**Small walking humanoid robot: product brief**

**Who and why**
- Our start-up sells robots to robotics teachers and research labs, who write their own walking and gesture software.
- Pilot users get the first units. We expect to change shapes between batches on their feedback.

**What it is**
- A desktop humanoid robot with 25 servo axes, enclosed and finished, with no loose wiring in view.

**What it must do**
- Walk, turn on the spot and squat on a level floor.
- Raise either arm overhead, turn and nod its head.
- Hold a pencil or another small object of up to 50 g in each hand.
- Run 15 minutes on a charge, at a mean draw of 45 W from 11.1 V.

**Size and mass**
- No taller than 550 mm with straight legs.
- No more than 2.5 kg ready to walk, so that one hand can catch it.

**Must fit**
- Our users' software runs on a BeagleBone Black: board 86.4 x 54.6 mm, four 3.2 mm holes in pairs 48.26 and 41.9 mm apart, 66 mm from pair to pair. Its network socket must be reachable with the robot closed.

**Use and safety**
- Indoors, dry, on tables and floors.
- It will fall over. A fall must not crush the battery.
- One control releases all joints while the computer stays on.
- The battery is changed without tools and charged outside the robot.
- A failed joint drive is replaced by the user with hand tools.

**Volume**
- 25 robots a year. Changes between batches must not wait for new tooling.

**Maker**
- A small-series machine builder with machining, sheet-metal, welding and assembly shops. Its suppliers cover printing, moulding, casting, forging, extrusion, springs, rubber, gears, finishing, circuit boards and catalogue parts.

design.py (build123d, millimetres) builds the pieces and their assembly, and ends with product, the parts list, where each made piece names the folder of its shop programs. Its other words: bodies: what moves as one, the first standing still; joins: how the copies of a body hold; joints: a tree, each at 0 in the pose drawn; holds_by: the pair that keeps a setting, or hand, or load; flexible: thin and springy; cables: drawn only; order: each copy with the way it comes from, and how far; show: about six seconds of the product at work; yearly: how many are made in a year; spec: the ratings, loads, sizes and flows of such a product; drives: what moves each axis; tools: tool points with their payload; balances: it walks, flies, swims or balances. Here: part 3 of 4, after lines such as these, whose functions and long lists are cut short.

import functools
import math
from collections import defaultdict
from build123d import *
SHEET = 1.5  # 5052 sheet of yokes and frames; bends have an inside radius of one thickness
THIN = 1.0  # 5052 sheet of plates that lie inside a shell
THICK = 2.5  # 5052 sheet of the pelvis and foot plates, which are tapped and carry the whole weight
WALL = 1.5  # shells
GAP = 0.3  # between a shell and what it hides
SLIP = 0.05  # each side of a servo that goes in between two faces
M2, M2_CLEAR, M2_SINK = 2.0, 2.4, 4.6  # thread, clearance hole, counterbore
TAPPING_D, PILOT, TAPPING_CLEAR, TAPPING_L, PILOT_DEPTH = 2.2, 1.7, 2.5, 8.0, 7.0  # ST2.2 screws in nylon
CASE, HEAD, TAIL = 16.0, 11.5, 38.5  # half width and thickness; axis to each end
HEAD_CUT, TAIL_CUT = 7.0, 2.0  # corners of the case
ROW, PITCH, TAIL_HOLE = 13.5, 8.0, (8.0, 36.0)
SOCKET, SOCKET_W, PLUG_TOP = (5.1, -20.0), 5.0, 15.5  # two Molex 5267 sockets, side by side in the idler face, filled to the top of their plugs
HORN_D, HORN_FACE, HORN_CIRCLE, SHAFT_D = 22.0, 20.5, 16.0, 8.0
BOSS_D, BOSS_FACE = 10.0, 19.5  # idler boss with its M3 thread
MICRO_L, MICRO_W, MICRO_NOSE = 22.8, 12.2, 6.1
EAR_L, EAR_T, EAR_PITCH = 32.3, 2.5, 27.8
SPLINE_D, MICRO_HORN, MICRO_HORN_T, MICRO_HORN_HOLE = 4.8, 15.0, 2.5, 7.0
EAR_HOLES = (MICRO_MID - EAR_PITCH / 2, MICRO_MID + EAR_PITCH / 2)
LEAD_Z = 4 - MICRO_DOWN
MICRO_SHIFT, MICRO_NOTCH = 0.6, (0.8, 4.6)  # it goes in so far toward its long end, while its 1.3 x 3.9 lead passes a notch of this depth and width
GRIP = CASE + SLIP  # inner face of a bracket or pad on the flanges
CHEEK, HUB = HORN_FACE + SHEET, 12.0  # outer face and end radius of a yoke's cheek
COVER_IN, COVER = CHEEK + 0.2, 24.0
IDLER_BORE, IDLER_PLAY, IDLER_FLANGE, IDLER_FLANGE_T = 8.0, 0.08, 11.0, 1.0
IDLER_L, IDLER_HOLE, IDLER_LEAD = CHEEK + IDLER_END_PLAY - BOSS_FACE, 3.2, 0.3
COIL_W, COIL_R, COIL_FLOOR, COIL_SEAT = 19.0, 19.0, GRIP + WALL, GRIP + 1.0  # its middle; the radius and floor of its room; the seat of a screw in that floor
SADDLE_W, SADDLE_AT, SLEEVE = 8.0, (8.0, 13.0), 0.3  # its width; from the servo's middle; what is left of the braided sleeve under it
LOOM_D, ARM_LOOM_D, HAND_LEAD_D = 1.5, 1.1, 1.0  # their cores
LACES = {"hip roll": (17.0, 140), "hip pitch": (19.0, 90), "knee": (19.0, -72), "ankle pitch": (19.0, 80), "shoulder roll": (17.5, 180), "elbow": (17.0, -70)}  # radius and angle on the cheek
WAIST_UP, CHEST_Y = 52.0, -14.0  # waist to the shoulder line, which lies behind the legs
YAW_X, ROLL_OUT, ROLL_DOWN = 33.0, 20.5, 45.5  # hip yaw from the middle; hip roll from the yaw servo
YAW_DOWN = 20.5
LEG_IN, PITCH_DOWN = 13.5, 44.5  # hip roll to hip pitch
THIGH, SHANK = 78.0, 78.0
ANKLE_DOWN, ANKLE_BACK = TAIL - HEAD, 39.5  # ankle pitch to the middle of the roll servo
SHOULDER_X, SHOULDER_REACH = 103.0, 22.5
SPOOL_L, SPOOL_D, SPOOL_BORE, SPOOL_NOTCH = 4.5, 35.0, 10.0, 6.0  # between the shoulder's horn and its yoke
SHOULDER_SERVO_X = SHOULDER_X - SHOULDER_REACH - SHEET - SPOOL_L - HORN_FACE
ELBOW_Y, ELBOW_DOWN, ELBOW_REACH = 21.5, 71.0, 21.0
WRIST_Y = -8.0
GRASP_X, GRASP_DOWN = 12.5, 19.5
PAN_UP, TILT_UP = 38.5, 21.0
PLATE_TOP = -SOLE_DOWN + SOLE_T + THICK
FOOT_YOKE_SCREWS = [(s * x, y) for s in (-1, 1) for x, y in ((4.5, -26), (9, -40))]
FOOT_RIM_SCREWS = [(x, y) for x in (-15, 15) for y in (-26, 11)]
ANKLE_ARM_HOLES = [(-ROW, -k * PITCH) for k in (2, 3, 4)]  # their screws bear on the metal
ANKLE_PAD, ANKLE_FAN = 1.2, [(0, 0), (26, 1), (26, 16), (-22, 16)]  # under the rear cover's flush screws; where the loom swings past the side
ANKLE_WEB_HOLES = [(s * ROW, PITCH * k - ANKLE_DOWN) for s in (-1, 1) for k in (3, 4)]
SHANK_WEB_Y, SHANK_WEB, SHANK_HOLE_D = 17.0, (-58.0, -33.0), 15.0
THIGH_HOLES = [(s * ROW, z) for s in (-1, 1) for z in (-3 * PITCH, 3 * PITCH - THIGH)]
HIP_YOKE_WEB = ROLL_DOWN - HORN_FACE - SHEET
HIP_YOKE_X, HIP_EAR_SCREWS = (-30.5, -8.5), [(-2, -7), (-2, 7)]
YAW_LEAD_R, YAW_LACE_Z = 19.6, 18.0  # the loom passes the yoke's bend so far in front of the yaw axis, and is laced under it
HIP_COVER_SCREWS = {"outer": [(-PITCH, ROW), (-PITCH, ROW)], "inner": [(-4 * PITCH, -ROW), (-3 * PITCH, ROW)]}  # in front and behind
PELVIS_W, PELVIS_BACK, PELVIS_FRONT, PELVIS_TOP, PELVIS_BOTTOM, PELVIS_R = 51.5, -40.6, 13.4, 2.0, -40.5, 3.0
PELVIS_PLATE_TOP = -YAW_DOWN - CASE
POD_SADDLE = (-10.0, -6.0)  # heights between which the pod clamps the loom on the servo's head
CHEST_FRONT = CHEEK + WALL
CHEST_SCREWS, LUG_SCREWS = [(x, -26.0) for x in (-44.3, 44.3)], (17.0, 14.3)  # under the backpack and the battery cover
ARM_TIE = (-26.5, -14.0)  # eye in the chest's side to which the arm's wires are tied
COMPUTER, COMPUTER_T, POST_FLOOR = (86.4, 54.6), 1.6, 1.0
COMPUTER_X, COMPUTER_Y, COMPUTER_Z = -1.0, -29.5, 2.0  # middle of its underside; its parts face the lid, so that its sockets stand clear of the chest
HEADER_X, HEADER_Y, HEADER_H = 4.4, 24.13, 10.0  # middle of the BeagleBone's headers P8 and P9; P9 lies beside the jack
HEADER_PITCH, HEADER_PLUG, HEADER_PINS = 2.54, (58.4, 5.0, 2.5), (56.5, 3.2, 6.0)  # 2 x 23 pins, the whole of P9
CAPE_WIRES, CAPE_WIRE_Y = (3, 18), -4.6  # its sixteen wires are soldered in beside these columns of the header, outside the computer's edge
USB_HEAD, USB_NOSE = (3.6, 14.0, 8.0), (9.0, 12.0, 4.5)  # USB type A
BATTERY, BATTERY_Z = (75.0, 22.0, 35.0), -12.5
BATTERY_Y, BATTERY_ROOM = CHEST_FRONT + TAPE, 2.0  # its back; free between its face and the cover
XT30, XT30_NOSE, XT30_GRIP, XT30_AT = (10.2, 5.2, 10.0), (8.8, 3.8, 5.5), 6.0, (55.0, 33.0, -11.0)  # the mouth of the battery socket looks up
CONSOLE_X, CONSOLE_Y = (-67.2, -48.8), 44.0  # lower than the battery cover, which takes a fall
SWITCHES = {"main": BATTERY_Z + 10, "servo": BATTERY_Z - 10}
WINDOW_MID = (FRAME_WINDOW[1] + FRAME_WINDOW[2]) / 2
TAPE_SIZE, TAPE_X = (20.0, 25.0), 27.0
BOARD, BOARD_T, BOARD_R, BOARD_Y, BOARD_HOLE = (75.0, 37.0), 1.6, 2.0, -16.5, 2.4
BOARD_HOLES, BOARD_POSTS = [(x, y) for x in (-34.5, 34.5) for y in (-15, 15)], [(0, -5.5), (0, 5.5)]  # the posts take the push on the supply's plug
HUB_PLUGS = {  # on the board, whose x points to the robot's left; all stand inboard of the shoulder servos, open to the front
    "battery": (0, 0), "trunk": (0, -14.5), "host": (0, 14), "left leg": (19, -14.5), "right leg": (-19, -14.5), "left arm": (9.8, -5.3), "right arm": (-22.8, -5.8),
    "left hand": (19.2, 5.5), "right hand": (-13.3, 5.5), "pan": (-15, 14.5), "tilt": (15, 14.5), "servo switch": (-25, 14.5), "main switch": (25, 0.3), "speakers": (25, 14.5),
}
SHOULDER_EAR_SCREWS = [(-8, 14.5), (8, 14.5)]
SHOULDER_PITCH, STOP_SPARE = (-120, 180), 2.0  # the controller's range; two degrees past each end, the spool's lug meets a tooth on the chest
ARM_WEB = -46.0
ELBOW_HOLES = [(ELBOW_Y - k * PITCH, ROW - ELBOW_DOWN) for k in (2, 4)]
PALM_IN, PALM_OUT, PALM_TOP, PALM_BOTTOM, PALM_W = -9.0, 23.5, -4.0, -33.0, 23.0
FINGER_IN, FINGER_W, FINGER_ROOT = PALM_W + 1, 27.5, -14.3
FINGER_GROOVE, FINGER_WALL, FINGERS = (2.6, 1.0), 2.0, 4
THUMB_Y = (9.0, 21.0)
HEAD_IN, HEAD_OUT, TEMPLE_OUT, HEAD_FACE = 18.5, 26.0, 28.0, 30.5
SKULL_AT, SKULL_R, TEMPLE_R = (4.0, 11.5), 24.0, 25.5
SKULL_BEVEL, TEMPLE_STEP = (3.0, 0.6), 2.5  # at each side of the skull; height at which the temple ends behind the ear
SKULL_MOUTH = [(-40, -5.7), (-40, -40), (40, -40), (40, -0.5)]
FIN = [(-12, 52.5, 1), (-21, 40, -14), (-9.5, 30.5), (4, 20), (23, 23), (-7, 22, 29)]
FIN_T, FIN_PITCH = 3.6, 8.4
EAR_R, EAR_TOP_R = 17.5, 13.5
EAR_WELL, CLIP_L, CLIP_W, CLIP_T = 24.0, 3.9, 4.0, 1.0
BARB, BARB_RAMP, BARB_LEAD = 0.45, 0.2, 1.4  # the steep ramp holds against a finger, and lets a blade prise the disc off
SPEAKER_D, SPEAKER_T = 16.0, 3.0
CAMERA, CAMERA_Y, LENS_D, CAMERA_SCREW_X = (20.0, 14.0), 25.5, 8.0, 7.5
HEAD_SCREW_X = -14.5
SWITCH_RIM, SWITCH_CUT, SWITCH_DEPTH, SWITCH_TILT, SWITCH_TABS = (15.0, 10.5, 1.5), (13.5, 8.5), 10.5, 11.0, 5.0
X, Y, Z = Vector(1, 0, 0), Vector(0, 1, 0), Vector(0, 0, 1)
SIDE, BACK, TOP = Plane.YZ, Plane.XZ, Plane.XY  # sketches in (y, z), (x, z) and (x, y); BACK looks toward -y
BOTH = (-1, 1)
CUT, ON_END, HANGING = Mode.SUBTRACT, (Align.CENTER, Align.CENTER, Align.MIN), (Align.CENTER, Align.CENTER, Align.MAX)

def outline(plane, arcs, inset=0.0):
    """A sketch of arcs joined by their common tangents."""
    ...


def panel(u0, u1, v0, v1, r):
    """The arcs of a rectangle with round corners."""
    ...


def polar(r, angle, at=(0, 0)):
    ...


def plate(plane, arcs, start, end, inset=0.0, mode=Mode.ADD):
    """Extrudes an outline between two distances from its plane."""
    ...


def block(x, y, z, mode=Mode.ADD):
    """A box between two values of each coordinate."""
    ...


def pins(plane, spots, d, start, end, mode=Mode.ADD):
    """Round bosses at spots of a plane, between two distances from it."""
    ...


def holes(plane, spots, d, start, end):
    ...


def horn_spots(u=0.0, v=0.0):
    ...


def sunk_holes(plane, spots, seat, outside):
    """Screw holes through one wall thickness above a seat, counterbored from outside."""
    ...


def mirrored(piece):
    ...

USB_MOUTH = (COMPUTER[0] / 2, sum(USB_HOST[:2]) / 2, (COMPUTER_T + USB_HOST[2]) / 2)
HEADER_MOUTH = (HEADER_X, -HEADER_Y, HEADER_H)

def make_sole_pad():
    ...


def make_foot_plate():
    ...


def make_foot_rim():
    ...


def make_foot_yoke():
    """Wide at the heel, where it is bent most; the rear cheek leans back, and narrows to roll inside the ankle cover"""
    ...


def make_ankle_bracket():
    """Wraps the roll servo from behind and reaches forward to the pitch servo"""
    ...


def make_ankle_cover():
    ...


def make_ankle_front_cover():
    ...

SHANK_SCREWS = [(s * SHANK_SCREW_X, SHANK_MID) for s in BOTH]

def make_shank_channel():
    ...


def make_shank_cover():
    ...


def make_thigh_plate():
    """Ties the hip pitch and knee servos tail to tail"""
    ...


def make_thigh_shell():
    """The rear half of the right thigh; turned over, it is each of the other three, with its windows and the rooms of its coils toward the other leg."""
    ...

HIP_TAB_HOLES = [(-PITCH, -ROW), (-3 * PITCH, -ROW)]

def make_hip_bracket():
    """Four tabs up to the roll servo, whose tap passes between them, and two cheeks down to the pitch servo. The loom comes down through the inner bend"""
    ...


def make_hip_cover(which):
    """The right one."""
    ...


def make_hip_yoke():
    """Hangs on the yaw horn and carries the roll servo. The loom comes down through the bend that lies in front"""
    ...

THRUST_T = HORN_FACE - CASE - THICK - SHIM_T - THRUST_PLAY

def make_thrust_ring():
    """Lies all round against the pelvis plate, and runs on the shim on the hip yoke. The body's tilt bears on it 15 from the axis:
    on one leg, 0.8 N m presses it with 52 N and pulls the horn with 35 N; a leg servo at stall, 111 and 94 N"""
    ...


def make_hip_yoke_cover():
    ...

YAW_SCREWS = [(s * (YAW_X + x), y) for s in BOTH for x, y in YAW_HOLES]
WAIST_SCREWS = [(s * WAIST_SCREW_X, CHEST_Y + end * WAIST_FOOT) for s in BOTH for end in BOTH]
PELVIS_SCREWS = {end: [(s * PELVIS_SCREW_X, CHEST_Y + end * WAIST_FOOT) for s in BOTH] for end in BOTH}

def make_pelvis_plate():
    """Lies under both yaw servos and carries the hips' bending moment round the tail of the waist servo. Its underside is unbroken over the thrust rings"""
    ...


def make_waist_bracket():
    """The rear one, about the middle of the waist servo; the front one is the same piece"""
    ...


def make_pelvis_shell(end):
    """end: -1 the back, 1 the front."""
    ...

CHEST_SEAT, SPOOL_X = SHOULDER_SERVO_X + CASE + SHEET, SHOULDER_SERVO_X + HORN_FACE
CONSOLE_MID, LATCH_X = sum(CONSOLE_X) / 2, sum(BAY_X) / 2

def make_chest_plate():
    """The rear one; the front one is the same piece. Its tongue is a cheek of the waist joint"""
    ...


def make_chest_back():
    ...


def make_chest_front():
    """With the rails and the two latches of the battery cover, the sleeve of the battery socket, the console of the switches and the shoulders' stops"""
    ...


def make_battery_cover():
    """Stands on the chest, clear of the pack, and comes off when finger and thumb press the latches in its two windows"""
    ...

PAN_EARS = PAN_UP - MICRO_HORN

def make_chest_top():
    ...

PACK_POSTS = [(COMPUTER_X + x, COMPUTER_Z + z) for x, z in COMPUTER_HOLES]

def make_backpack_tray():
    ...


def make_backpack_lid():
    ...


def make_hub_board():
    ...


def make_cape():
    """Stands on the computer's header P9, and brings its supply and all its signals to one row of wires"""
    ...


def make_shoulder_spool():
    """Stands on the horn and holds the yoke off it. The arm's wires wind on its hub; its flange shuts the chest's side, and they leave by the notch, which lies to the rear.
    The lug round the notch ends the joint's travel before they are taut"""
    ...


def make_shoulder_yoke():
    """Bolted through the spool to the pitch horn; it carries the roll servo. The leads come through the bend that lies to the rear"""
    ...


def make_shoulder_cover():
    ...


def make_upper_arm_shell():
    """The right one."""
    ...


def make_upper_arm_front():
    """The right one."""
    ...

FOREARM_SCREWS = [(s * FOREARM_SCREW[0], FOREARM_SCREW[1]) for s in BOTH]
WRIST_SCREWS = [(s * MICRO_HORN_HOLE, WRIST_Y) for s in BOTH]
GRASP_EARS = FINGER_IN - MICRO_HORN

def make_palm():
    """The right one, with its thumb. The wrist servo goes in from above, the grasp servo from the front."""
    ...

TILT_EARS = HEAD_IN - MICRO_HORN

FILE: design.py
@functools.cache
def temple():
    """The right side of the head, with the well that the ear disc closes."""
    hub = Plane((0, *SKULL_AT), x_dir=X, z_dir=Z)
    with BuildPart() as side:
        revolve(outline(hub, [(HEAD_IN, 0), (TEMPLE_OUT, 0), (TEMPLE_OUT - 6, TEMPLE_R - 7.5, 6), (HEAD_IN + 4, TEMPLE_R - 1, 1), (HEAD_IN + 1, TEMPLE_R - 1, 1), (HEAD_IN, TEMPLE_R - 2)]), Axis(hub.origin, X))
        holes(SIDE, [SKULL_AT], 2 * (SKULL_R - 4), HEAD_IN, HEAD_OUT - 0.6)
        block((HEAD_IN, TEMPLE_OUT), (-2 * TEMPLE_R, 0), (-TEMPLE_R, TEMPLE_STEP), CUT)
        pins(SIDE, [(0, 0)], 2 * EAR_R, HEAD_IN, HEAD_OUT)
        with Locations(SIDE.offset(HEAD_OUT)):
            Cone(EAR_R, EAR_R + 1, TEMPLE_OUT - HEAD_OUT, align=ON_END, mode=CUT)
        holes(SIDE, [(0, 0)], EAR_WELL, HEAD_IN + SHEET, HEAD_OUT)
        holes(SIDE, [(0, 0)], EAR_WELL + 2 * (BARB + GAP), HEAD_IN + SHEET, HEAD_OUT - CLIP_L + SLIP)
        holes(SIDE, [(0, 0)], IDLER_BORE + 0.2, HEAD_IN, HEAD_OUT)
        holes(SIDE, [(s * MICRO_HORN_HOLE, 0) for s in BOTH], M2_CLEAR, HEAD_IN, HEAD_OUT)
        holes(SIDE, [(5.5, 7)], 4, HEAD_IN, HEAD_IN + SHEET)  # for the speaker's lead
    return side.part


def make_head_shell():
    """The skull with its crest and right side."""
    y, z = SKULL_AT
    half = [(HEAD_IN, 0), (HEAD_IN, SKULL_R - SKULL_BEVEL[1]), (HEAD_IN - SKULL_BEVEL[0], SKULL_R)]
    with BuildPart() as head:
        revolve(outline(Plane((0, y, z), x_dir=X, z_dir=Z), half + [(-u, v) for u, v in reversed(half)]), Axis((0, y, z), X))
        for x in (-FIN_PITCH, 0, FIN_PITCH):
            plate(SIDE, FIN, x - FIN_T / 2, x + FIN_T / 2)
        holes(SIDE, [SKULL_AT], 2 * (SKULL_R - WALL), -HEAD_IN, HEAD_IN)
        plate(SIDE, SKULL_MOUTH, -HEAD_IN, HEAD_IN, mode=CUT)
        add(temple())
        # the face
        plate(BACK, [(s * CAMERA_SCREW_X, z, 3.8) for s in BOTH], -CAMERA_Y, -y - SKULL_R - 0.5)
        plate(BACK, panel(-HEAD_IN, HEAD_IN, z - 5.5, z + 5.5, 1), 1.2 - y - SKULL_R, -y - SKULL_R - 1.5)
        holes(BACK, [(0, z)], LENS_D + 0.6, -y, -40)
        sunk_holes(BACK, [(s * CAMERA_SCREW_X, z) for s in BOTH], -CAMERA_Y, -40)
        holes(BACK, [(HEAD_SCREW_X, z)], TAPPING_CLEAR, -y, -40)
        holes(BACK, [(HEAD_SCREW_X, z)], M2_SINK, 0.2 - y - SKULL_R, -40)
    return head.part


def make_head_side():
    """Closes the skull on the left, on a lip and one screw."""
    y, z = SKULL_AT
    with BuildPart() as side:
        pins(SIDE, [SKULL_AT], 2 * (SKULL_R - WALL - 0.15), -HEAD_IN, 2 - HEAD_IN)
        holes(SIDE, [SKULL_AT], 2 * (SKULL_R - 4), -HEAD_IN, 0)
        block((-HEAD_IN, 0), (-40, 40), (-40, 0), CUT)
        block((-HEAD_IN, HEAD_SCREW_X + 3), (y + SKULL_R - 9, y + SKULL_R - WALL - 0.25), (z - 3, z + 3))
        holes(BACK, [(HEAD_SCREW_X, z)], PILOT, -y, -40)
        mirror(temple(), about=SIDE)
    return side.part


def make_ear_disc():
    """Clipped into the side of the head, with a seat for a speaker; z = 0 lies on the head. The three clips spring from its roof."""
    r, high, seat = EAR_WELL / 2 - 0.1, HEAD_FACE - HEAD_OUT, SPEAKER_D / 2 + 0.1
    roof, tip, crest = high - WALL, EAR_WELL / 2 + BARB, -CLIP_L - BARB_RAMP
    end = crest - 0.2 - BARB_LEAD
    with BuildPart() as clips:
        revolve(outline(BACK, [(r - CLIP_T, roof), (r - CLIP_T, end), (r - 0.1, end), (tip, crest - 0.2), (tip, crest), (r, -CLIP_L), (r, roof)]), Axis.Z)
        with BuildSketch(TOP):
            with PolarLocations(r, 3, 90):
                Rectangle(CLIP_W, CLIP_W)
        extrude(amount=2 * CLIP_L, both=True, mode=Mode.INTERSECT)
    with BuildPart() as ear:
        revolve(outline(BACK, [(0, roof), (seat - 1.5, roof), (seat - 1.5, SPEAKER_T / 2), (seat, SPEAKER_T / 2), (seat, 0), (seat + WALL, 0), (seat + WALL, roof), (r + 1, roof), (r + 1, 0),
                               (EAR_R, 0), (EAR_R, 0.8), (EAR_TOP_R, high), (0, high)]), Axis.Z)
        plate(TOP, [(-5, 0), (-11, -EAR_R), (11, -EAR_R), (5, 0)], SPEAKER_T / 2, roof, mode=CUT)  # the sound leaves underneath
        add(clips.part)
    return ear.part


# ======== Pieces that are one of a pair
def make_pelvis_back():
    return make_pelvis_shell(-1)


def make_pelvis_front():
    return make_pelvis_shell(1)


def make_right_hip_outer_cover():
    return make_hip_cover("outer")


def make_left_hip_outer_cover():
    return mirrored(make_hip_cover("outer"))


def make_right_hip_inner_cover():
    return make_hip_cover("inner")


def make_left_hip_inner_cover():
    return mirrored(make_hip_cover("inner"))


def make_right_upper_arm_shell():
    return make_upper_arm_shell()


def make_left_upper_arm_shell():
    return mirrored(make_upper_arm_shell())


def make_right_upper_arm_front():
    return make_upper_arm_front()


def make_left_upper_arm_front():
    return mirrored(make_upper_arm_front())


def make_right_palm():
    return make_palm()


def make_left_palm():
    return mirrored(make_palm())


SIDES = {"left": -1, "right": 1}
POSE = {
    "waist": 8.5, "head pan": 0, "head tilt": 0,
    "left shoulder pitch": 8, "left shoulder roll": 20, "left elbow": 7, "left wrist": -5, "left grasp": 0,
    "right shoulder pitch": 151, "right shoulder roll": 20, "right elbow": 6, "right wrist": 40, "right grasp": 0,
    "left hip yaw": 18, "left hip roll": 0.5, "left hip pitch": 61.5, "left knee": 66.5, "left ankle pitch": 19.5, "left ankle roll": 0.5,
    "right hip yaw": -2, "right hip roll": 31, "right hip pitch": 32.5, "right knee": 60, "right ankle pitch": 24, "right ankle roll": 1,
}
WAIST_RANGE = 12
# The controller also keeps each knee under 120 degrees plus 0.8 of its ankle's pitch, short of where the ankle cover meets the thigh.
# joint: the link it is on, the link it moves, its place on the first, its axis, its range, its servo
AXES = {
    "waist": ("pelvis", "chest", (0, CHEST_Y, 0), Y, (-WAIST_RANGE, WAIST_RANGE), "Servo"),
    "head pan": ("chest", "neck", (0, 0, WAIST_UP + PAN_UP), Z, (-80, 80), "Micro servo"),
    "head tilt": ("neck", "head", (0, 0, TILT_UP), X, (-35, 35), "Micro servo"),
}
for hand, s in SIDES.items():
    for joint, on, moves, *rest in (
        ("shoulder pitch", "chest", "shoulder", (s * SHOULDER_SERVO_X, 0, WAIST_UP), X, SHOULDER_PITCH, "Servo"),
        ("shoulder roll", "shoulder", "upper arm", (s * (SHOULDER_X - SHOULDER_SERVO_X), 0, 0), -s * Y, (0, 150), "Servo"),
        ("elbow", "upper arm", "forearm", (0, ELBOW_Y, -ELBOW_DOWN), X, (0, 110), "Servo"),
        ("wrist", "forearm", "palm", (0, WRIST_Y, -ELBOW_REACH - SHEET), s * Z, (-80, 80), "Micro servo"),
        ("grasp", "palm", "fingers", (s * GRASP_X, 0, -GRASP_DOWN), -s * Y, (0, 60), "Micro servo"),
        ("hip yaw", "pelvis", "hip yoke", (s * YAW_X, 0, -YAW_DOWN), -s * Z, (-45, 45), "Servo"),
        ("hip roll", "hip yoke", "hip", (s * ROLL_OUT, 0, -ROLL_DOWN), -s * Y, (-10, 45), "Leg servo"),
        ("hip pitch", "hip", "thigh", (-s * LEG_IN, 0, -PITCH_DOWN), X, (-30, 100), "Leg servo"),
        ("knee", "thigh", "shank", (0, 0, -THIGH), -X, (0, 130), "Leg servo"),
        ("ankle pitch", "shank", "ankle", (0, 0, -SHANK), X, (-60, 60), "Leg servo"),
        ("ankle roll", "ankle", "foot", (0, -ANKLE_BACK, -ANKLE_DOWN), s * Y, (-30, 30), "Leg servo"),
    ):
        AXES[f"{hand} {joint}"] = (on if on in ("chest", "pelvis") else f"{hand} {on}", f"{hand} {moves}", *rest)
# Lasting torque, stall torque (N m) and free speed (degrees a second), at the pack's 11.1 V and at 5 V. A bus servo holds a fifth of its stall torque for hours.
RATINGS = {"Servo": (0.28, 1.39, 327), "Leg servo": (0.33, 1.67, 538), "Micro servo": (0.06, 0.15, 500)}
# Chest, shoulder, hip yoke and foot are built about another point than the middle of the servo that moves them.
ORIGINS = {"chest": (0, 0, WAIST_UP)}
for hand, s in SIDES.items():
    ORIGINS |= {f"{hand} shoulder": AXES[f"{hand} shoulder roll"][2], f"{hand} hip yoke": AXES[f"{hand} hip roll"][2], f"{hand} foot": (0, ANKLE_BACK, 0)}


def posed(height):
    """The frame of each link, with the waist axis at that height."""
    pivots = {"pelvis": Pos(0, 0, height)}
    for joint, (on, moves, at, axis, _, _) in AXES.items():
        pivots[moves] = pivots[on] * Location(at, tuple(axis), POSE[joint])
    return {link: pivot * Pos(*ORIGINS.get(link, (0, 0, 0))) for link, pivot in pivots.items()}


WAIST_HEIGHT = -min((posed(0)[f"{hand} foot"] * piece).bounding_box().min.Z for piece in (make_sole_pad(), make_foot_rim()) for hand in SIDES)
LINKS = posed(WAIST_HEIGHT)

# ======== Copies, and the order in which they go together
places, bodies, joins, drives, cases, rockers = defaultdict(list), defaultdict(list), [], {}, {}, {}
SHORT, LONG, SPOOL_SCREW, FLUSH, TAPPING, EAR_SCREW = "Screw M2x4", "Screw M2x5", "Screw M2x10", "Countersunk screw", "Tapping screw", "Micro servo screw"

TURNED = {-1: Rot(0, 0, 180), 1: Location()}


def point(link, at):
    return list((LINKS[link] * Pos(*at)).position)


def direction(link, way):
    return list(Vector(point(link, way)) - LINKS[link].position)


def facing(at, way, up=None):
    """A place whose z looks along way, and whose y along up."""
    up = up or (Y if abs(way.Z) > 0.5 else Z)
    return Plane(Vector(*at), x_dir=up.cross(way), z_dir=way).location


def copy(piece, link, place=Location()):
    places[piece].append(LINKS[link] * place)
    bodies[link].append(f"{piece}-{len(places[piece])}")
    return bodies[link][-1]


def step(link, way, travel, *names):
    return {"put": list(names), "from": direction(link, way), "travel": travel}


def put(piece, link, way, travel, place=Location()):
    return step(link, way, travel, copy(piece, link, place))


def group(name, steps, link, way, travel):
    return [{"group": name, "steps": steps}, step(link, way, travel, f"@{name}")]


def screws(piece, link, way, seat, spots, travel=14):
    """Screws whose heads lie toward way, on the plane at seat along it; spots are in the two other coordinates."""
    k = [abs(v) for v in way].index(1)
    return step(link, way, travel, *(copy(piece, link, facing([*spot[:k], seat * tuple(way)[k], *spot[k:]], way)) for spot in spots))


def joined(how, other, done):
    joins.extend([name, other, how] for name in done["put"])
    return done


def covered(link, yoke, cover, way, travel, screw, toward, seat, spots):
    """A yoke with its cover. The screws pass through the web, whose face on the cover's side lies at seat along toward, into inserts."""
    inserts = joined("press", cover, screws("Small insert", link, toward, seat, spots, 8))
    return [{"put": [yoke]}, *group(f"{link} cover", [{"put": [cover]}, inserts], link, way, travel), screws(screw, link, toward, seat + SHEET, spots)]


def centre(joint, link):
    """Where a joint lies on one of its two links."""
    on, _, at, *_ = AXES[joint]
    return (Vector(*at) if link == on else Vector()) - Vector(*ORIGINS.get(link, (0, 0, 0)))


def other(joint, link):
    return next(name for name in AXES[joint][:2] if name != link)


def servo(joint, link, horn, tail, way, travel):
    """A bus servo with its case on link, its horn toward horn and its tail toward tail."""
    kind, turning = AXES[joint][5], other(joint, link)
    cases[joint] = facing(centre(joint, link), horn, -tail)
    drives[joint] = [copy(f"{kind} case", link, cases[joint]), copy(f"{kind} horn", turning, facing(centre(joint, turning), horn))]
    return step(link, way, travel, *drives[joint])


def micro_servo(joint, link, horn, top, tail, arms):
    """A micro servo whose horn's face lies top from the joint's centre. Its lead is threaded first; it goes in along its axis, and slides home toward the lead."""
    turning, lift = other(joint, link), horn * (top - MICRO_HORN)
    drives[joint] = [copy("Micro servo case", link, facing(centre(joint, link) + lift, horn, tail.cross(horn))), copy("Micro servo horn", turning, facing(centre(joint, turning) + lift, horn, arms))]
    return {"put": drives[joint], "path": [direction(link, tail * MICRO_SHIFT), direction(link, horn * 35)]}


def horn_screws(joint, link, way, screw=LONG, spacer=0.0):
    at = centre(joint, link)
    return screws(screw, link, way, at.dot(way) + spacer + CHEEK, horn_spots(*(c for c, w in zip(at, way) if not w)))


def idler(link, at, way):
    return [put("Idler bush", link, way, 8, facing(at, way)), put("Idler screw", link, way, 12, facing(at + way * (IDLER_L + IDLER_FLANGE_T), way))]


def caps(link, at, way, face, covers):
    return [joined("press", cover, put("Joint cap", link, s * way, 6, facing(at + way * s * face, s * way))) for s, cover in zip(BOTH, covers)]


def close_joint(joint, yoke, horn, covers=()):
    """Four screws into the horn, the idler opposite, and a cap over each."""
    case = other(joint, yoke)
    return [horn_screws(joint, yoke, horn), *idler(case, centre(joint, case) - horn * BOSS_FACE, -horn), *caps(yoke, centre(joint, yoke), horn, COVER, covers)]


def leg(hand, s):
    foot, ankle, shank, thigh, hip, yoke = (f"{hand} {link}" for link in ("foot", "ankle", "shank", "thigh", "hip", "hip yoke"))
    out, base = s * X, copy("Foot plate", foot)
    steps = [
        {"put": [base]}, joined("glue", base, put("Sole pad", foot, -Z, 5)),
        put("Foot rim", foot, Z, 12), screws(SHORT, foot, Z, PLATE_TOP + WALL, FOOT_RIM_SCREWS),
        put("Foot yoke", foot, Z, 15), screws(SHORT, foot, Z, PLATE_TOP + SHEET, FOOT_YOKE_SCREWS),
        servo(f"{hand} ankle roll", ankle, Y, Z, Z, 30), *close_joint(f"{hand} ankle roll", foot, Y),
        put("Ankle bracket", ankle, -Y, 60), screws(LONG, ankle, -Y, ANKLE_BACK + CASE + THIN, ANKLE_WEB_HOLES),
        servo(f"{hand} ankle pitch", ankle, out, -Z, Y, 40), *(screws(LONG, ankle, k * X, GRIP + THIN, ANKLE_ARM_HOLES) for k in BOTH),
        put("Ankle cover", ankle, -Y, 70), *(screws(FLUSH, ankle, k * X, GRIP + THIN + ANKLE_PAD, [(-ROW, -PITCH)]) for k in BOTH),
        put("Ankle front cover", ankle, Y, 25), *(screws(LONG, ankle, k * X, COIL_SEAT, [(ROW, -PITCH)]) for k in BOTH),
    ]
    cover = copy("Shank cover", shank)
    steps += group(shank, [{"put": [copy("Shank channel", shank)]}, step(shank, Y, 60, cover), screws(TAPPING, shank, -Y, -SHANK_WEB_Y, SHANK_SCREWS)], shank, Z, 45)
    steps += close_joint(f"{hand} ankle pitch", shank, out, [cover, cover])
    inside = [{"put": [copy("Thigh plate", thigh, Pos(CASE, 0, 0))]}, servo(f"{hand} hip pitch", thigh, out, -Z, -X, 40), servo(f"{hand} knee", thigh, out, Z, -X, 40),
              put("Thigh plate", thigh, -X, 10, Pos(-CASE - THIN, 0, 0)), *(screws(LONG, thigh, k * X, CASE + THIN, THIGH_HOLES) for k in BOTH)]
    for end in BOTH:
        over = Location() if end * s < 0 else Pos(0, 0, -THIGH) * Rot(0, 180, 0)
        inside += [put("Thigh shell", thigh, end * Y, 25, TURNED[-end] * over),
                   *(screws(LONG, thigh, k * X, GRIP + WALL if k == s else COIL_SEAT, [(end * ROW, -PITCH), (end * ROW, PITCH - THIGH)]) for k in BOTH)]
    steps += group(thigh, inside, shank, Z, 45) + close_joint(f"{hand} knee", shank, out, [cover, cover])
    inside = [{"put": [copy("Hip bracket", hip, TURNED[s])]}, servo(f"{hand} hip roll", hip, -Y, -out, Z, 20),
              *(screws(LONG, hip, k * Y, GRIP + SHEET, [(s * x, z) for x, z in HIP_TAB_HOLES]) for k in BOTH)]
    covers = []
    for which, way, front in (("inner", -out, GRIP + WALL), ("outer", out, COIL_SEAT)):
        covers.append(copy(f"{hand.title()} hip {which} cover", hip))
        inside += [step(hip, way, 35, covers[-1]), *(screws(LONG, hip, face, seat, [(s * x, z)]) for face, seat, (x, z) in zip((Y, -Y), (front, GRIP + WALL), HIP_COVER_SCREWS[which]))]
    steps += group(hip, inside, hip, Z, 45) + close_joint(f"{hand} hip pitch", hip, out, covers)
    cover = copy("Hip yoke cover", yoke, TURNED[s])
    inside = covered(yoke, copy("Hip yoke", yoke, TURNED[s]), cover, out, 60, FLUSH, Z, HIP_YOKE_WEB, [(s * x, y) for x, y in HIP_EAR_SCREWS])
    ring = put("Thrust ring", "pelvis", -Z, 6, Pos(s * YAW_X, 0, PELVIS_PLATE_TOP - THICK - THRUST_T))
    shim = put("Shim ring", yoke, -Z, 6, Pos(-s * ROLL_OUT, 0, HIP_YOKE_WEB + SHEET))
    return [ring, shim, *group(yoke, inside, yoke, -Z, 20), horn_screws(f"{hand} hip yaw", yoke, -Z),
            *group(f"{hand} leg", steps, yoke, -Z, 45), *close_joint(f"{hand} hip roll", yoke, -Y, [cover, cover])]


def arm(hand, s):
    shoulder, upper, forearm, palm, fingers = (f"{hand} {link}" for link in ("shoulder", "upper arm", "forearm", "palm", "fingers"))
    out, grasp = s * X, centre(f"{hand} grasp", palm)
    body, block_ = copy(f"{hand.title()} palm", palm), copy("Fingers", fingers, TURNED[s])
    strips = [copy("Finger tape", fingers, Pos(0, FINGER_W * ((2 * k + 1) / FINGERS - 1), 0) * TURNED[s]) for k in range(FINGERS)]
    lower = [
        {"put": [body]}, joined("press", body, put("Insert", palm, -Y, 8, facing(grasp - Y * PALM_W, -Y))),
        joined("glue", body, {"put": [copy("Thumb tape", palm, Pos(0, sum(THUMB_Y) / 2, 0) * TURNED[s])], "in_place": "wound"}),
        micro_servo(f"{hand} wrist", palm, Z, 0, -Y, X), screws(EAR_SCREW, palm, Z, EAR_T - MICRO_HORN, [(0, y) for y in EAR_HOLES]),
        micro_servo(f"{hand} grasp", palm, Y, FINGER_IN, -Z, X), screws(EAR_SCREW, palm, Y, GRASP_EARS + EAR_T, [(grasp.X, grasp.Z + x) for x in EAR_HOLES]),
        *group(fingers, [{"put": [block_]}, joined("glue", block_, step(fingers, -out, 8, *strips))], fingers, out, 45), screws(SHORT, fingers, Y, FINGER_IN + SHEET, [(k * MICRO_HORN_HOLE, 0) for k in BOTH]),
        *idler(palm, grasp - Y * PALM_W, -Y), *caps(fingers, Vector(), Y, FINGER_W, [block_, block_]),
    ]
    cover = copy("Forearm cover", forearm)
    lower += group(forearm, covered(forearm, copy("Elbow yoke", forearm), cover, -Z, 45, SHORT, Z, -ELBOW_REACH - SHEET, FOREARM_SCREWS), forearm, Z, 15)
    lower.append(screws(SHORT, forearm, Z, -ELBOW_REACH, WRIST_SCREWS))
    bracket = copy("Arm bracket", upper)
    steps = [
        {"put": [bracket]}, joined("snap", bracket, put("Arm grommet", upper, -Z, 4, Pos(0, 0, ARM_WEB))),
        servo(f"{hand} shoulder roll", upper, Y, -Z, Z, 20), *(screws(LONG, upper, k * Y, GRIP + THIN, [(x * TAIL_HOLE[0], -TAIL_HOLE[1]) for x in BOTH]) for k in BOTH),
        servo(f"{hand} elbow", upper, out, -Y, -Z, 20), *(screws(LONG, upper, k * X, GRIP + THIN, ELBOW_HOLES) for k in BOTH),
    ]
    for piece, way, seat in (("shell", -Y, COIL_SEAT), ("front", Y, GRIP + WALL)):
        steps += [put(f"{hand.title()} upper arm {piece}", upper, way, 40), screws(LONG, upper, way, seat, [(k * ROW, -PITCH) for k in BOTH])]
    steps += group(f"{hand} hand", lower, forearm, -Z, 40) + close_joint(f"{hand} elbow", forearm, out, [cover, cover])
    cover = copy("Shoulder cover", shoulder, TURNED[s])
    inside = covered(shoulder, copy("Shoulder yoke", shoulder, TURNED[s]), cover, out, 45, FLUSH, -out, SHOULDER_REACH, SHOULDER_EAR_SCREWS)
    spool = put("Shoulder spool", shoulder, out, 10, facing(centre(f"{hand} shoulder pitch", shoulder) + out * HORN_FACE, out, Y))
    return [spool, *group(shoulder, inside, shoulder, out, 20), horn_screws(f"{hand} shoulder pitch", shoulder, out, SPOOL_SCREW, SPOOL_L),
            *group(f"{hand} arm", steps, upper, -Z, 50), *close_joint(f"{hand} shoulder roll", shoulder, Y, [cover, cover])]


def pelvis():
    return [{"put": [copy("Pelvis plate", "pelvis")]}, *(put("Waist bracket", "pelvis", Z, 10, Pos(0, CHEST_Y, 0) * TURNED[-end]) for end in BOTH),
            screws(SHORT, "pelvis", Z, PELVIS_PLATE_TOP + SHEET, WAIST_SCREWS), servo("waist", "pelvis", -Y, -Z, Z, 25),
            *(screws(LONG, "pelvis", k * Y, k * CHEST_Y + GRIP + SHEET, [(x * ROW, -3 * PITCH) for x in BOTH]) for k in BOTH),
            *(servo(f"{hand} hip yaw", "pelvis", -Z, -Y, Z, 60) for hand in SIDES), screws(LONG, "pelvis", -Z, THICK - PELVIS_PLATE_TOP, YAW_SCREWS)]


def pelvis_shells():
    """They close over the legs' looms once these are laid and plugged."""
    steps = []
    for piece, end in (("Pelvis back", -1), ("Pelvis front", 1)):
        steps += [put(piece, "pelvis", end * Y, 32), screws(SHORT, "pelvis", -Z, -PELVIS_BOTTOM, PELVIS_SCREWS[end])]
    return steps


def taped(link, y, z, way, under):
    """Two strips of hook-and-loop tape, stuck on one piece; the next piece is pressed onto them."""
    return joined("glue", under, step(link, way, 20, *(copy("Hook-and-loop tape", link, facing((k * TAPE_X, y, z), way)) for k in BOTH)))


def chest_screws(end):
    return [screws(SHORT, "chest", end * Y, CHEST_FRONT, CHEST_SCREWS), screws(TAPPING, "chest", end * Y, CHEST_FRONT, [(k * LUG_SCREWS[0], LUG_SCREWS[1]) for k in BOTH])]


def chest():
    """It stays open in front until every lead is plugged into the hub board."""
    flange = lambda end: [screws(LONG, "chest", k * X, CHEST_SEAT, [(end * ROW, -PITCH), (end * ROW, -4 * PITCH)]) for k in BOTH]
    frame = [{"put": [copy("Chest plate", "chest")]}, *(servo(f"{hand} shoulder pitch", "chest", s * X, -Z, Y, 40) for hand, s in SIDES.items()), *flange(-1),
             put("Chest plate", "chest", Y, 20, TURNED[-1]), *flange(1)]
    steps = group("chest frame", frame, "chest", Z, 35) + close_joint("waist", "chest", -Y)
    top = copy("Chest top", "chest")
    pan = {"put": micro_servo("head pan", "chest", Z, 0, -X, X)["put"], "path": [direction("chest", move) for move in (-Z * 4.4, -X * 3.5, -Z * 25)]}
    steps += group("chest top", [{"put": [top]}, pan, screws(EAR_SCREW, "chest", -Z, -PAN_EARS, [(x, 0) for x in EAR_HOLES])], "chest", Z, 25)
    back = copy("Chest back", "chest")
    steps += group("chest back", [{"put": [back]}, put("Hub board", "chest", Y, 30, facing((0, BOARD_Y, WINDOW_MID), Y)),
                                  screws(TAPPING, "chest", Y, BOARD_Y + BOARD_T, [(x, WINDOW_MID + z) for x, z in BOARD_HOLES])], "chest", -Y, 35)
    return steps + chest_screws(-1), back


def head():
    neck, skull, side = copy("Neck", "neck"), copy("Head shell", "head"), copy("Head side", "head")
    pivot, eye = Vector(1 - HEAD_IN, 0, TILT_UP), SKULL_AT[1]
    steps = group("neck", [{"put": [neck]}, joined("press", neck, put("Insert", "neck", -X, 8, facing(pivot, -X)))], "neck", Z, 10)
    steps += [screws(SHORT, "neck", Z, WALL, [(k * MICRO_HORN_HOLE, 0) for k in BOTH]),
              micro_servo("head tilt", "neck", X, HEAD_IN, Z, Y), screws(EAR_SCREW, "neck", X, TILT_EARS + EAR_T, [(0, TILT_UP - x) for x in EAR_HOLES])]
    camera = {"put": [copy("Camera", "head", facing((0, CAMERA_Y, eye), Y))], "path": [direction("head", move) for move in (-Y * 5, -X * 35)]}
    steps += group("skull", [{"put": [skull]}, camera, screws(LONG, "head", Y, CAMERA_Y + WALL, [(k * CAMERA_SCREW_X, eye) for k in BOTH])], "head", X, 45)
    steps += [screws(SHORT, "head", X, HEAD_IN + SHEET, [(k * MICRO_HORN_HOLE, 0) for k in BOTH]),
              step("head", -X, 15, side), screws(TAPPING, "head", Y, SKULL_AT[0] + SKULL_R - 0.2, [(HEAD_SCREW_X, eye)]), *idler("neck", pivot, -X)]
    for (hand, s), shell in zip(SIDES.items(), (side, skull)):
        ear = copy("Ear disc", "head", facing(s * X * HEAD_OUT, s * X))
        joins.append([ear, shell, "snap"])
        steps += group(f"{hand} ear", [{"put": [ear]}, joined("glue", ear, put("Speaker", "head", -s * X, 10, facing(s * X * (HEAD_OUT + SPEAKER_T / 2), s * X)))], "head", s * X, 10)
    return steps


def backpack(back):
    """It sits in its recess, which takes its weight, and lifts off its tape without tools."""
    lid, tray, board = copy("Backpack lid", "chest"), copy("Backpack tray", "chest"), facing((COMPUTER_X, COMPUTER_Y, COMPUTER_Z), -Y)
    computer = copy("Computer", "chest", board)
    header = copy("Header plug", "chest", board * Pos(HEADER_MOUTH))
    joins.append([header, computer, "press"])
    cape = [{"put": [header]}, joined("solder", header, put("Cape", "chest", -Y, 8, board * Pos(HEADER_MOUTH) * Pos(0, 0, HEADER_PLUG[2])))]
    plugs = [*group("cape", cape, "chest", -Y, 10), joined("press", computer, put("USB plug", "chest", X, 12, board * Pos(USB_MOUTH)))]
    pack = [{"put": [lid]}, joined("press", lid, screws("Small insert", "chest", Y, COMPUTER_Y - COMPUTER_T, PACK_POSTS, 8)), *group("computer", [{"put": [computer]}, *plugs], "chest", Y, 20),
            step("chest", Y, 20, tray), screws(LONG, "chest", Y, COMPUTER_Y + POST_FLOOR, PACK_POSTS)]
    return [joined("glue", tray, taped("chest", -CHEST_FRONT, -PITCH, -Y, back)), *group("backpack", pack, "chest", -Y, 15)]


def chest_front():
    """With the switches and the battery socket; then the battery and its cover, which need no tools."""
    front, socket = copy("Chest front", "chest"), copy("Battery socket", "chest", Pos(XT30_AT))
    inside = [{"put": [front]}, joined("glue", front, step("chest", Z, 10, socket))]
    for name, z in SWITCHES.items():
        place = facing((CONSOLE_MID, CONSOLE_Y, z), Y, X)
        rockers[name] = [copy("Switch rocker", f"{name} rocker", place * Pos(0, 0, SWITCH_RIM[2] / 2) * Rot(0, -SWITCH_TILT, 0)), copy("Switch housing", "chest", place)]
        joins.append([rockers[name][1], front, "snap"])
        inside.append(step("chest", Y, 20, *rockers[name]))
    battery = copy("Battery", "chest", Pos(0, BATTERY_Y + BATTERY[1] / 2, BATTERY_Z))
    return [*group("chest front", inside, "chest", Y, 35), *chest_screws(1), joined("glue", battery, taped("chest", CHEST_FRONT, BATTERY_Z, Y, front)), step("chest", Y, 25, battery),
            joined("press", socket, put("Battery plug", "chest", Z, 7, Pos(XT30_AT))), joined("snap", front, put("Battery cover", "chest", Y, 28))]


LINKS |= {f"{name} rocker": LINKS["chest"] for name in SWITCHES}
order = pelvis()
torso, chest_back = chest()
order += [*leg("left", -1), *leg("right", 1), *pelvis_shells(), *torso, *arm("left", -1), *arm("right", 1), *head(), *backpack(chest_back), *chest_front()]

# Their cores are loose, finely stranded thin-wall wires, which lie side by side where the way is flat. From clamp to lace across each joint they wear a loose braided sleeve.
# The looms are threaded from the hub outward, before their contacts go into the servos' plug housings. Each coil is laced with its joint at the tight end of the range.
# thickness and cores: 18, 22 and 24 AWG for the bus, 16 AWG from the battery, 22 AWG for the computer's supply
LOOM, TAP, ARM_LOOM, BATTERY_WIRE, SUPPLY = (LOOM_D, 3), (1.2, 3), (ARM_LOOM_D, 3), (2.0, 1), (1.2, 2)
SERVO_LEAD, HAND_LEAD, USB, SIGNALS, TWIN, WIRE = (1.3, 3), (HAND_LEAD_D, 4), (1.5, 4), (0.9, 14), (1.0, 2), (1.0, 1)
PLUG_H, POWER_PLUG_H, XT30_PITCH, MICRO_EXIT = 7.0, 15.0, 5.0, MICRO_NOSE - 1.5
# About a bus servo: from its socket, through the window in the shell and round the flange into the groove
TAP_POINTS = [(*SOCKET, -PLUG_TOP), (9, -20, -19), (14.5, -17, -19), (17.1, -16, -12.5), (16.5, -17, -9)]
# Each splice lies still, on one link and between two clamps
SPLICES = {"hip yaw": (20.5, -10, -2.5), "hip roll": (-12, 1, -14), "thigh": (-4, -14, -THIGH / 2), "ankle pitch": (-5, 14, -36), "shoulder roll": (0, -11, -41.5), "trunk": (0, 9, -21)}
# In the chest's side, (y, z) from the tie to the spool. Both arms have the same bight, 53 long, of which either end of the range winds 48 at most onto the hub
SHOULDER_BIGHT = {"left": [(-24, -21), (-17, -28), (-9.5, -22.5), (-12, -12.5), (-13.5, -7)], "right": [(-20.5, -20.5), (-8, -24.5), (4, -19), (9.5, -11.5)]}
YAW_BOW = {"left": (28.5, 18, -25.5), "right": (24, 16, -27.5)}  # in the pod
COIL_TIGHT, COIL_SPARE = BOSS_D / 2 + 2.3, 3.0  # its least radius, and the length left over then
COIL_DIVE = [(24, 0.1, 0), (12, 0, 1.5)]  # where it turns down to the saddle: degrees before it, share of the way in to the coil's radius, and depth under the coil's plane
# joint: the link of the cheek; the servo's idler, and its side and head, between which the saddle lies; the way the coil winds from its lace; what a degree of the joint adds to its wrap
COILS = {
    "hip roll": ("hip yoke", Y, -Z, X, -1, -1), "hip pitch": ("hip", -X, -Y, Z, -1, -1), "knee": ("shank", -X, Y, -Z, -1, -1),
    "ankle pitch": ("shank", -X, Y, Z, 1, 1), "shoulder roll": ("shoulder", -Y, X, Z, 1, 1), "elbow": ("forearm", -X, Z, Y, -1, 1),
}


def coil_length(r, ends, wrap):
    """Straight from each end to a circle of radius r, and round it."""
    return r * math.radians(wrap) + sum(math.sqrt(end**2 - r**2) - r * math.acos(r / end) for end in ends if end > r)


def coil(joint, hand, core, w=COIL_W, aside=1.5):
    """From the lace through the saddle, on both links. It is as long as the tight end of the range asks, and opens out from there."""
    yoke, idler_side, side, head, way, gain = COILS[joint]
    name, across, (lace, start) = f"right {joint}", X if idler_side.Y else Y, LACES[joint]
    case, out = other(name, f"right {yoke}").removeprefix("right "), (side + head).normalized()
    corner = side * (CASE - HEAD_CUT / 2) + head * (HEAD - HEAD_CUT / 2) + out * (core + SLEEVE) / 2 + across.cross(Z).cross(out) * way * aside
    end, ends = math.degrees(math.atan2(corner.Z, corner.dot(across))), (lace, corner.length)
    *wraps, wrap = (way * (end - start) % 360 + gain * angle for angle in (*AXES[name][4], POSE[f"{hand} {joint}"]))
    r, half = COIL_TIGHT, min(wraps) / 2 - 10
    while coil_length(r, ends, wrap) < coil_length(COIL_TIGHT, ends, max(wraps)) + COIL_SPARE:
        r += 0.05

    def spot(link, radius, angle, depth=w):
        u, v = polar(radius, angle)
        return tuple(centre(name, f"right {link}") + across * u + Z * v + idler_side * depth)

    bow = lambda reach, turn: r / math.cos(max(math.acos(min(r / reach, 1)) - math.radians(turn), 0))
    dive = [spot(case, ends[1] + share * (r - ends[1]), end - way * turn, w - down) for turn, share, down in COIL_DIVE]
    return [(yoke, [spot(yoke, bow(lace, turn), start + way * turn) for turn in (0, half / 2, half)]),
            (case, [*(spot(case, bow(ends[1], turn - COIL_DIVE[0][0] / 2), end - way * turn) for turn in range(round(half), 50, -45)), *dive,
                    *(spot(case, ends[1], end, depth) for depth in SADDLE_AT[::-1])])]


def backward(legs):
    return [(link, points[::-1]) for link, points in reversed(legs)]


PACK_LEAD_Z = COMPUTER_Z - HEADER_Y + CAPE_WIRE_Y  # the backpack's leads pass between the computer's edge and the lid


def cape_wire(column):
    return (COMPUTER_X + HEADER_X + (column - 12) * HEADER_PITCH, COMPUTER_Y - HEADER_H - HEADER_PLUG[2], PACK_LEAD_Z)


def plug(name, s=1, aside=0.0, high=PLUG_H):
    """On the hub board, and where the wires leave that plug."""
    x, y = HUB_PLUGS[name]
    return [(aside - s * x, BOARD_Y + BOARD_T + up, WINDOW_MID + y) for up in (0, high)]


def tap(joint, groove, count=None):
    """So many of the tap's points on that servo; groove says which of its two sockets."""
    return [tuple((cases[joint] * Pos(groove * u, v, w)).position) for u, v, w in TAP_POINTS[:count]]


def spooled(hand, x):
    return [(x, y, z) for y, z in [(ARM_TIE[0] + 2, ARM_TIE[1] + 3), *SHOULDER_BIGHT[hand]]]


def lead(kind, *legs, hand="right", finish="light grey plastic"):
    """A smooth lead through the points of each (link, points)."""
    stops = [(link if link in LINKS else f"{hand} {link}", (SIDES[hand] * x, y, z)) for link, points in legs for x, y, z in points]
    at = [Vector(point(*stop)) for stop in stops]
    chords = [b - a for a, b in zip(at, at[1:])]
    ways = [(a / a.dot(a) + b / b.dot(b)).normalized() for a, b in zip(chords, chords[1:])] or [chords[0].normalized()]
    end = lambda chord, way: chord * (2 * chord.dot(way) / chord.dot(chord)) - way
    ways = [end(chords[0], ways[0]), *ways[:len(at) - 2], end(chords[-1], ways[-1])]
    return {"d": kind[0], "cores": kind[1], "finish": finish, "through": [[link, list(p), list(way)] for (link, _), p, way in zip(stops, at, ways)]}


def limb_leads(hand, s):
    return [lead(*route, hand=hand) for route in (
        # the leg's loom, from splice to splice. Across the yaw it hangs 36.5 long in its pod, between the saddle and the yoke; 45 degrees each way ask for 35
        (LOOM, ("chest", [*plug(f"{hand} leg", s, high=POWER_PLUG_H), (17, 3.5, -29)]), ("pelvis", [(16, -13, 14), (17.5, -21, 6), (20.5, -20, -1.5), SPLICES["hip yaw"]])),
        (LOOM, ("pelvis", [SPLICES["hip yaw"], (21.5, 1, -3), (25, 6.5, -0.5), (31, 11.5, -2), *((YAW_X, HEAD + (LOOM_D + SLEEVE) / 2, z) for z in POD_SADDLE[::-1]), YAW_BOW[hand]]),
         ("hip yoke", [(-ROLL_OUT, YAW_LEAD_R, z) for z in (HIP_YOKE_WEB + SHEET, YAW_LACE_Z)]), ("hip yoke", [(-18, 19.5, 13)]), *coil("hip roll", hand, LOOM_D),
         ("hip", [(7, 0.5, -16), (-1.5, -3.5, -17), (-6.5, -2.5, -14.5), SPLICES["hip roll"]])),
        (LOOM, ("hip", [SPLICES["hip roll"], (-24, 0, -13.5), (-30.5, 0, -16.5), (-32.5, -1, -21)]), *coil("hip pitch", hand, LOOM_D),
         ("thigh", [(-3, -16, 6.5), (-2, -17.5, 2), (-2, -14.5, -9.5), SPLICES["thigh"]])),
        (LOOM, ("thigh", [SPLICES["thigh"], (-2, -14.5, -68.5), (0.5, -17.5, -80), (5, -10, -90.5), (6, 0, -91.5), (2.5, 10, -90), (-2.5, 12.5, -88)]), *backward(coil("knee", hand, LOOM_D)),
         ("shank", [(-19.5, 8.5, -24), (-19.5, 8, -40), (-19.5, 6, -53)]), *coil("ankle pitch", hand, LOOM_D), ("ankle", [(-3, 16, 6.5), (-2, 17.5, 2), (-3, 14, -12), SPLICES["ankle pitch"]])),
        # its taps: hip yaw, hip roll, hip pitch, knee, ankle pitch, ankle roll
        (TAP, ("pelvis", [*tap("right hip yaw", 1, 1), (25.5, -18.5, -2.5), (22.5, -15.5, -2), SPLICES["hip yaw"]])),
        (TAP, ("hip", [*tap("right hip roll", 1, 1), (-19, 17.5, -9), (-17, 17.5, -15), (-15.5, 12.5, -17.5), (-14.5, 7.5, -16), SPLICES["hip roll"]])),
        (TAP, ("thigh", [*tap("right hip pitch", -1), (-5, -14, -25), SPLICES["thigh"]])),
        (TAP, ("thigh", [*tap("right knee", 1), (-5, -14, -53), SPLICES["thigh"]])),
        (TAP, ("ankle", [*tap("right ankle pitch", 1), (-5, 14, -25), SPLICES["ankle pitch"]])),
        (TAP, ("ankle", [*tap("right ankle roll", 1), (13, -41, -7), (15, -34, -1), (17, -28, 1), (16, -21, 0), (8, -16, -8), (2, -14, -32), (0, -12, -40), (-1, 10, -41), SPLICES["ankle pitch"]])),
        # the arm's loom, from the hub to the elbow, and its tap to the shoulder roll
        (ARM_LOOM, ("chest", [*plug(f"{hand} arm", s), (25, 0, -9), (31.5, 1, 7), (42, -4, 14), (58, -16, 10), (69, -23, 2), *spooled(hand, 73)]), ("shoulder", [(-26.5, -15.5, 1.5), (-21, -18, 1)]),
         *coil("shoulder roll", hand, ARM_LOOM_D, COIL_W - 0.2, 0.5), ("upper arm", [(14.5, -5.5, 7.5), (17.5, -3, 2.5), (14.5, -2.5, -8), (14.5, -4, -32), (10, -8, -41), SPLICES["shoulder roll"]])),
        (ARM_LOOM, ("upper arm", [SPLICES["shoulder roll"], (-4, -7.5, -40), (-4, -0.5, -41), (-4, -0.5, -52), (-8.5, -4.5, -53.5), (-16, -4.5, -54.5), (-17.5, 0, -60.5), (-17, 0.5, -63), *tap("right elbow", -1, 1)])),
        (ARM_LOOM, ("upper arm", [*tap("right shoulder roll", 1), (-16, -6, -25), (-14, -8, -37), (-8, -11, -41.5), SPLICES["shoulder roll"]])),
        # the hand's lead, to the wrist and on to the grasp
        (HAND_LEAD, ("chest", [*plug(f"{hand} hand", s), (24, -2, 0), (34, -5, 11), (45, -8, 15), (60, -15, 13), (72, -22, 4), *spooled(hand, 75)]), ("shoulder", [(-25.5, -16.5, 0), (-20, -19.5, 0)]),
         *coil("shoulder roll", hand, HAND_LEAD_D, COIL_W + 0.8, 2),
         ("upper arm", [(13.5, -1, 9), (17.5, 3, 2), (14.5, 3, -8), (15, 3, -33), (9, 2, -42), (1.5, 1.5, -45.5), (1, 6, -53), (0, 15.5, -56), (-0.5, 25, -54), (-4, 29.5, -57)]),
         *backward(coil("elbow", hand, HAND_LEAD_D)), ("forearm", [(-17.5, 7.5, -20.5), (-9, 7, -21.5), (-2, 3.5, -20.5), (-0.5, 0, -24)]),
         ("palm", [(0, 10.5, -8.5), (-1, 17, -14), (-1, 15, -24), (0, MICRO_EXIT, LEAD_Z - MICRO_HORN)])),
        (SERVO_LEAD, ("palm", [(1.3, MICRO_EXIT, LEAD_Z - MICRO_HORN), (2, 12, -24), (3, 17, -17), (5, 15, -9), (9, 9, -7), (11, 2, -7), (GRASP_X, GRASP_EARS + LEAD_Z, MICRO_EXIT - GRASP_DOWN)])),
    )]


def battery_wires(k):
    """One pole: from the pack to its plug, and from the socket to the hub."""
    (x, y, z), pole, finish = XT30_AT, k * XT30_PITCH / 2, "red plastic" if k < 0 else "black plastic"
    pack = {-1: [(45, 39, 1.5), (42.5, 47, -4), (43.5, 48.4, -11)], 1: [(55, 39, 0.5), (50, 46.5, -2), (44, 45, -18)]}[k]
    inside = {-1: [(54, 26, -27), (49, 18.5, -26.5), (37, 17.5, -20), (10, 13, -12)], 1: [(57, 26, -26), (52, 18, -25), (39, 17.5, -16), (14, 13, -7)]}[k]
    return [lead(BATTERY_WIRE, ("chest", points), finish=finish) for points in (
        [(x + pole, y, z + XT30_GRIP), *pack, (BATTERY[0] / 2, BATTERY_Y + BATTERY[1] / 2, BATTERY_Z - 10 - pole)],
        [(x + pole, y, z - XT30[2]), *inside, *plug("battery", aside=-pole, high=POWER_PLUG_H)[::-1]])]


def switch_wire(name, k, *points):
    """To the middle tab of that rocker, or to the one above it."""
    tab = (CONSOLE_MID + 1.4, CONSOLE_Y - SWITCH_DEPTH - 4, SWITCHES[name] + SWITCH_TABS * k)
    return lead(WIRE, ("chest", [*plug(f"{name} switch", aside=2 * k - 1), *points, tab]))


# Supply and drivers
#   Battery, 11.1 V, 32 A: it is bought with a protection board of its own, whose thermistor is inside it. Its XT30 plug lies under the cover, beside the pack;
#     a pigtail runs from that socket to J1 and the 15 A fuse F1 on the hub board. The pack is charged outside the robot.
#   Main rocker SW2, the upper one: off, it opens Q1 and Q2, and nothing draws current.
#   Servo rail, 11.1 V, 15 A, by Q1. The lower rocker SW1 is the stop switch: off, all 25 drives go limp and the computer runs on.
#     The 19 bus servos hold their own driver and potentiometer, and stall at 1.5 A, or 2.2 A in the legs. Each has a tap of its own, spliced into a loom,
#     so that no servo's 3 A socket carries the current of another. Buffer U4 joins the half-duplex line to the computer's serial port.
#       J2, J3: a leg each, six servos. 2 A with the whole robot on it, 12.5 A all stalled; MR30 plug of 15 A, loom of 16 A, fuse of 10 A.
#       J4, J5: an arm each, shoulder roll and elbow. 3 A stalled; EH plug of 3 A, fuse of 3 A.
#       J6: the trunk, waist and both shoulder pitches. 4.5 A stalled; MR30 plug, fuse of 5 A.
#   5 V, 5 A, from the servo rail (U1): the six micro servos, 0.65 A each at stall, with pulses from the computer: J7 and J8 a hand each, whose four cores part in the palm, J9 pan, J10 tilt.
#   5 V, 3 A, by Q2 (U2): the computer by J11, the camera by the computer's USB socket, and amplifier U6 for both speakers on J12. The camera's lead has a plug of its own in the chest.
#     From J11 a 22 AWG pair and fourteen signal wires run to the cape, which stands on all 46 pins of the computer's header P9:
#       5 V on pins 5 and 6, ground on 1, 2 and 43 to 46; RX, DIR and TX on 11, 12 and 13 (UART4); SCL and SDA on 19 and 20 (I2C2);
#       the six pulses on 14, 16, 21, 22, 28 and 42; sound on 27; the battery's divider, 1.64 V at most, on 39 (AIN0); the computer's own 3.3 V comes back from 3 and 4.
#   3.3 V, 0.6 A (U3): the bus buffer and the gyro and accelerometer U5. The computer's own 3.3 V enables U3, so that neither drives a pin of the computer while that is off.
#     A divider gives the computer the battery's voltage for its alarm.
cables = [
    *limb_leads("left", -1), *limb_leads("right", 1), *battery_wires(-1), *battery_wires(1),
    # the trunk's loom, and its taps to both shoulder pitch servos and the waist
    lead(LOOM, ("chest", [*plug("trunk", high=POWER_PLUG_H), SPLICES["trunk"]])),
    *(lead(TAP, ("chest", [*tap("right shoulder pitch", 1, 1), (30, 6, -19), (10, 11, -18), SPLICES["trunk"]]), hand=hand) for hand in SIDES),
    lead(TAP, ("chest", [SPLICES["trunk"], (3, 15, -21), (9, 17, -29)]), ("pelvis", [(13, 4, 5), (13, 5, -10), (8, 5, -18), *tap("waist", 1, 1)])),
    # pan and tilt
    lead(SERVO_LEAD, ("chest", [*plug("pan"), (13, -2, 8), (MICRO_EXIT, 0, PAN_EARS + LEAD_Z)])),
    lead(SERVO_LEAD, ("chest", [*plug("tilt"), (-18, -2, 5), (-18, 7, 11), (-7, 10, 22), (-3, 11, 33)]), ("neck", [(-3, 10, 1), (-6, 6, 7), (TILT_EARS + LEAD_Z, 0, TILT_UP - MICRO_EXIT)])),
    # camera and hub to the computer
    lead(USB, ("head", [(0, 20, 8), (0, 16, 3)]), ("neck", [(0, 11, 13), (-1, 11, 1)]), ("chest", [(0, 11, 32), (5, 11, 23), (17, 6, 15), (23, -6, 14), (25, -16, 12), (26, -20, 2), (26, -19, -19),
         (26, -24, -25.5), (28, -31, PACK_LEAD_Z), (37, -35, -25), (43, -35, -19), (COMPUTER_X + USB_MOUTH[0] + 1, COMPUTER_Y - USB_MOUTH[2], COMPUTER_Z + USB_MOUTH[1] - USB_HEAD[1] / 2)])),
    lead(SIGNALS, ("chest", [*plug("host", aside=2), (5, -2, 3), (10, -3, 6), (11, -10, 12), (10, -18, 10), (11, -20, -5), (9, -19.5, -20), (8, -25, -25.5), (5, -34, PACK_LEAD_Z), cape_wire(sum(CAPE_WIRES) / 2 + 1)])),
    lead(SUPPLY, ("chest", [*plug("host", aside=1), (4, -3, 2.5), (9.5, -2, 3.5), (11, -11.5, 12), (6.5, -18, 10.5), (6, -20, -5), (4, -19.5, -20.5), (3, -25, -25.5), (-5, -32, PACK_LEAD_Z), (-15.5, -36.5, PACK_LEAD_Z), cape_wire(CAPE_WIRES[0] + 0.5)])),
    # a twin wire to each speaker, and both wires of each rocker
    lead(TWIN, ("chest", [*plug("speakers", aside=1), (-23, 2, 10), (-16, 9, 17), (-9, 11, 26), (-6, 11, 33)]), ("neck", [(-6, 11, 1), (-8, 12, 12)]),
         ("head", [(-11, 10, 2), (-17, 7, 6), (-21, 4, 6), (-24.5, 2.5, 3.5)])),
    lead(TWIN, ("chest", [*plug("speakers", aside=-1), (-26, 2, 8), (-16, 11, 13), (-2, 13, 16), (5, 13, 25), (6, 11, 33)]), ("neck", [(6, 11, 1), (7, 12, 12)]),
         ("head", [(11, 10, 2), (16, 7, 6), (20, 5, 6), (24.5, 2.5, 3.5)])),
    switch_wire("main", 0, (-30, 13, -15), (-44, 18, -20), (-52, 21, -22), (-52, 30, -10)),
    switch_wire("main", 1, (-28, 14, -13), (-45, 18, -19), (-54, 22.5, -20), (-53, 27, -6)),
    switch_wire("servo", 0, (15, 5, 1), (-25, 16, -20), (-45.5, 18, -24), (-53, 22, -27)),
    switch_wire("servo", 1, (17, 6, 2), (-25, 17, -17), (-44, 17.5, -22), (-53, 22, -23)),
]


def copies(name, piece):
    return [place * piece for place in places[name]]


if __name__ == "__main__":
    assembly = Compound(children=[
        *copies("Pelvis plate", make_pelvis_plate()),  # Pelvis plate

        *copies("Waist bracket", make_waist_bracket()),  # Waist bracket
        *copies("Pelvis back", make_pelvis_back()),  # Pelvis back
        *copies("Pelvis front", make_pelvis_front()),  # Pelvis front
        *copies("Hip yoke", make_hip_yoke()),  # Hip yoke
        *copies("Thrust ring", make_thrust_ring()),  # Thrust ring
        *copies("Hip yoke cover", make_hip_yoke_cover()),  # Hip yoke cover
        *copies("Hip bracket", make_hip_bracket()),  # Hip bracket
        *copies("Right hip outer cover", make_right_hip_outer_cover()),  # Right hip outer cover
        *copies("Left hip outer cover", make_left_hip_outer_cover()),  # Left hip outer cover
        *copies("Right hip inner cover", make_right_hip_inner_cover()),  # Right hip inner cover
        *copies("Left hip inner cover", make_left_hip_inner_cover()),  # Left hip inner cover
        *copies("Thigh plate", make_thigh_plate()),  # Thigh plate
        *copies("Thigh shell", make_thigh_shell()),  # Thigh shell
        *copies("Shank channel", make_shank_channel()),  # Shank channel
        *copies("Shank cover", make_shank_cover()),  # Shank cover
        *copies("Ankle bracket", make_ankle_bracket()),  # Ankle bracket
        *copies("Ankle cover", make_ankle_cover()),  # Ankle cover
        *copies("Ankle front cover", make_ankle_front_cover()),  # Ankle front cover
        *copies("Foot yoke", make_foot_yoke()),  # Foot yoke
        *copies("Foot plate", make_foot_plate()),  # Foot plate
        *copies("Foot rim", make_foot_rim()),  # Foot rim
        *copies("Sole pad", make_sole_pad()),  # Sole pad
        *copies("Chest plate", make_chest_plate()),  # Chest plate
        *copies("Chest back", make_chest_back()),  # Chest back
        *copies("Chest front", make_chest_front()),  # Chest front
        *copies("Chest top", make_chest_top()),  # Chest top
        *copies("Battery cover", make_battery_cover()),  # Battery cover
        *copies("Backpack tray", make_backpack_tray()),  # Backpack tray
        *copies("Backpack lid", make_backpack_lid()),  # Backpack lid
        *copies("Hub board", make_hub_board()),  # Hub board
        *copies("Cape", make_cape()),  # Cape
        *copies("Shoulder spool", make_shoulder_spool()),  # Shoulder spool
        *copies("Shoulder yoke", make_shoulder_yoke()),  # Shoulder yoke
        *copies("Shoulder cover", make_shoulder_cover()),  # Shoulder cover
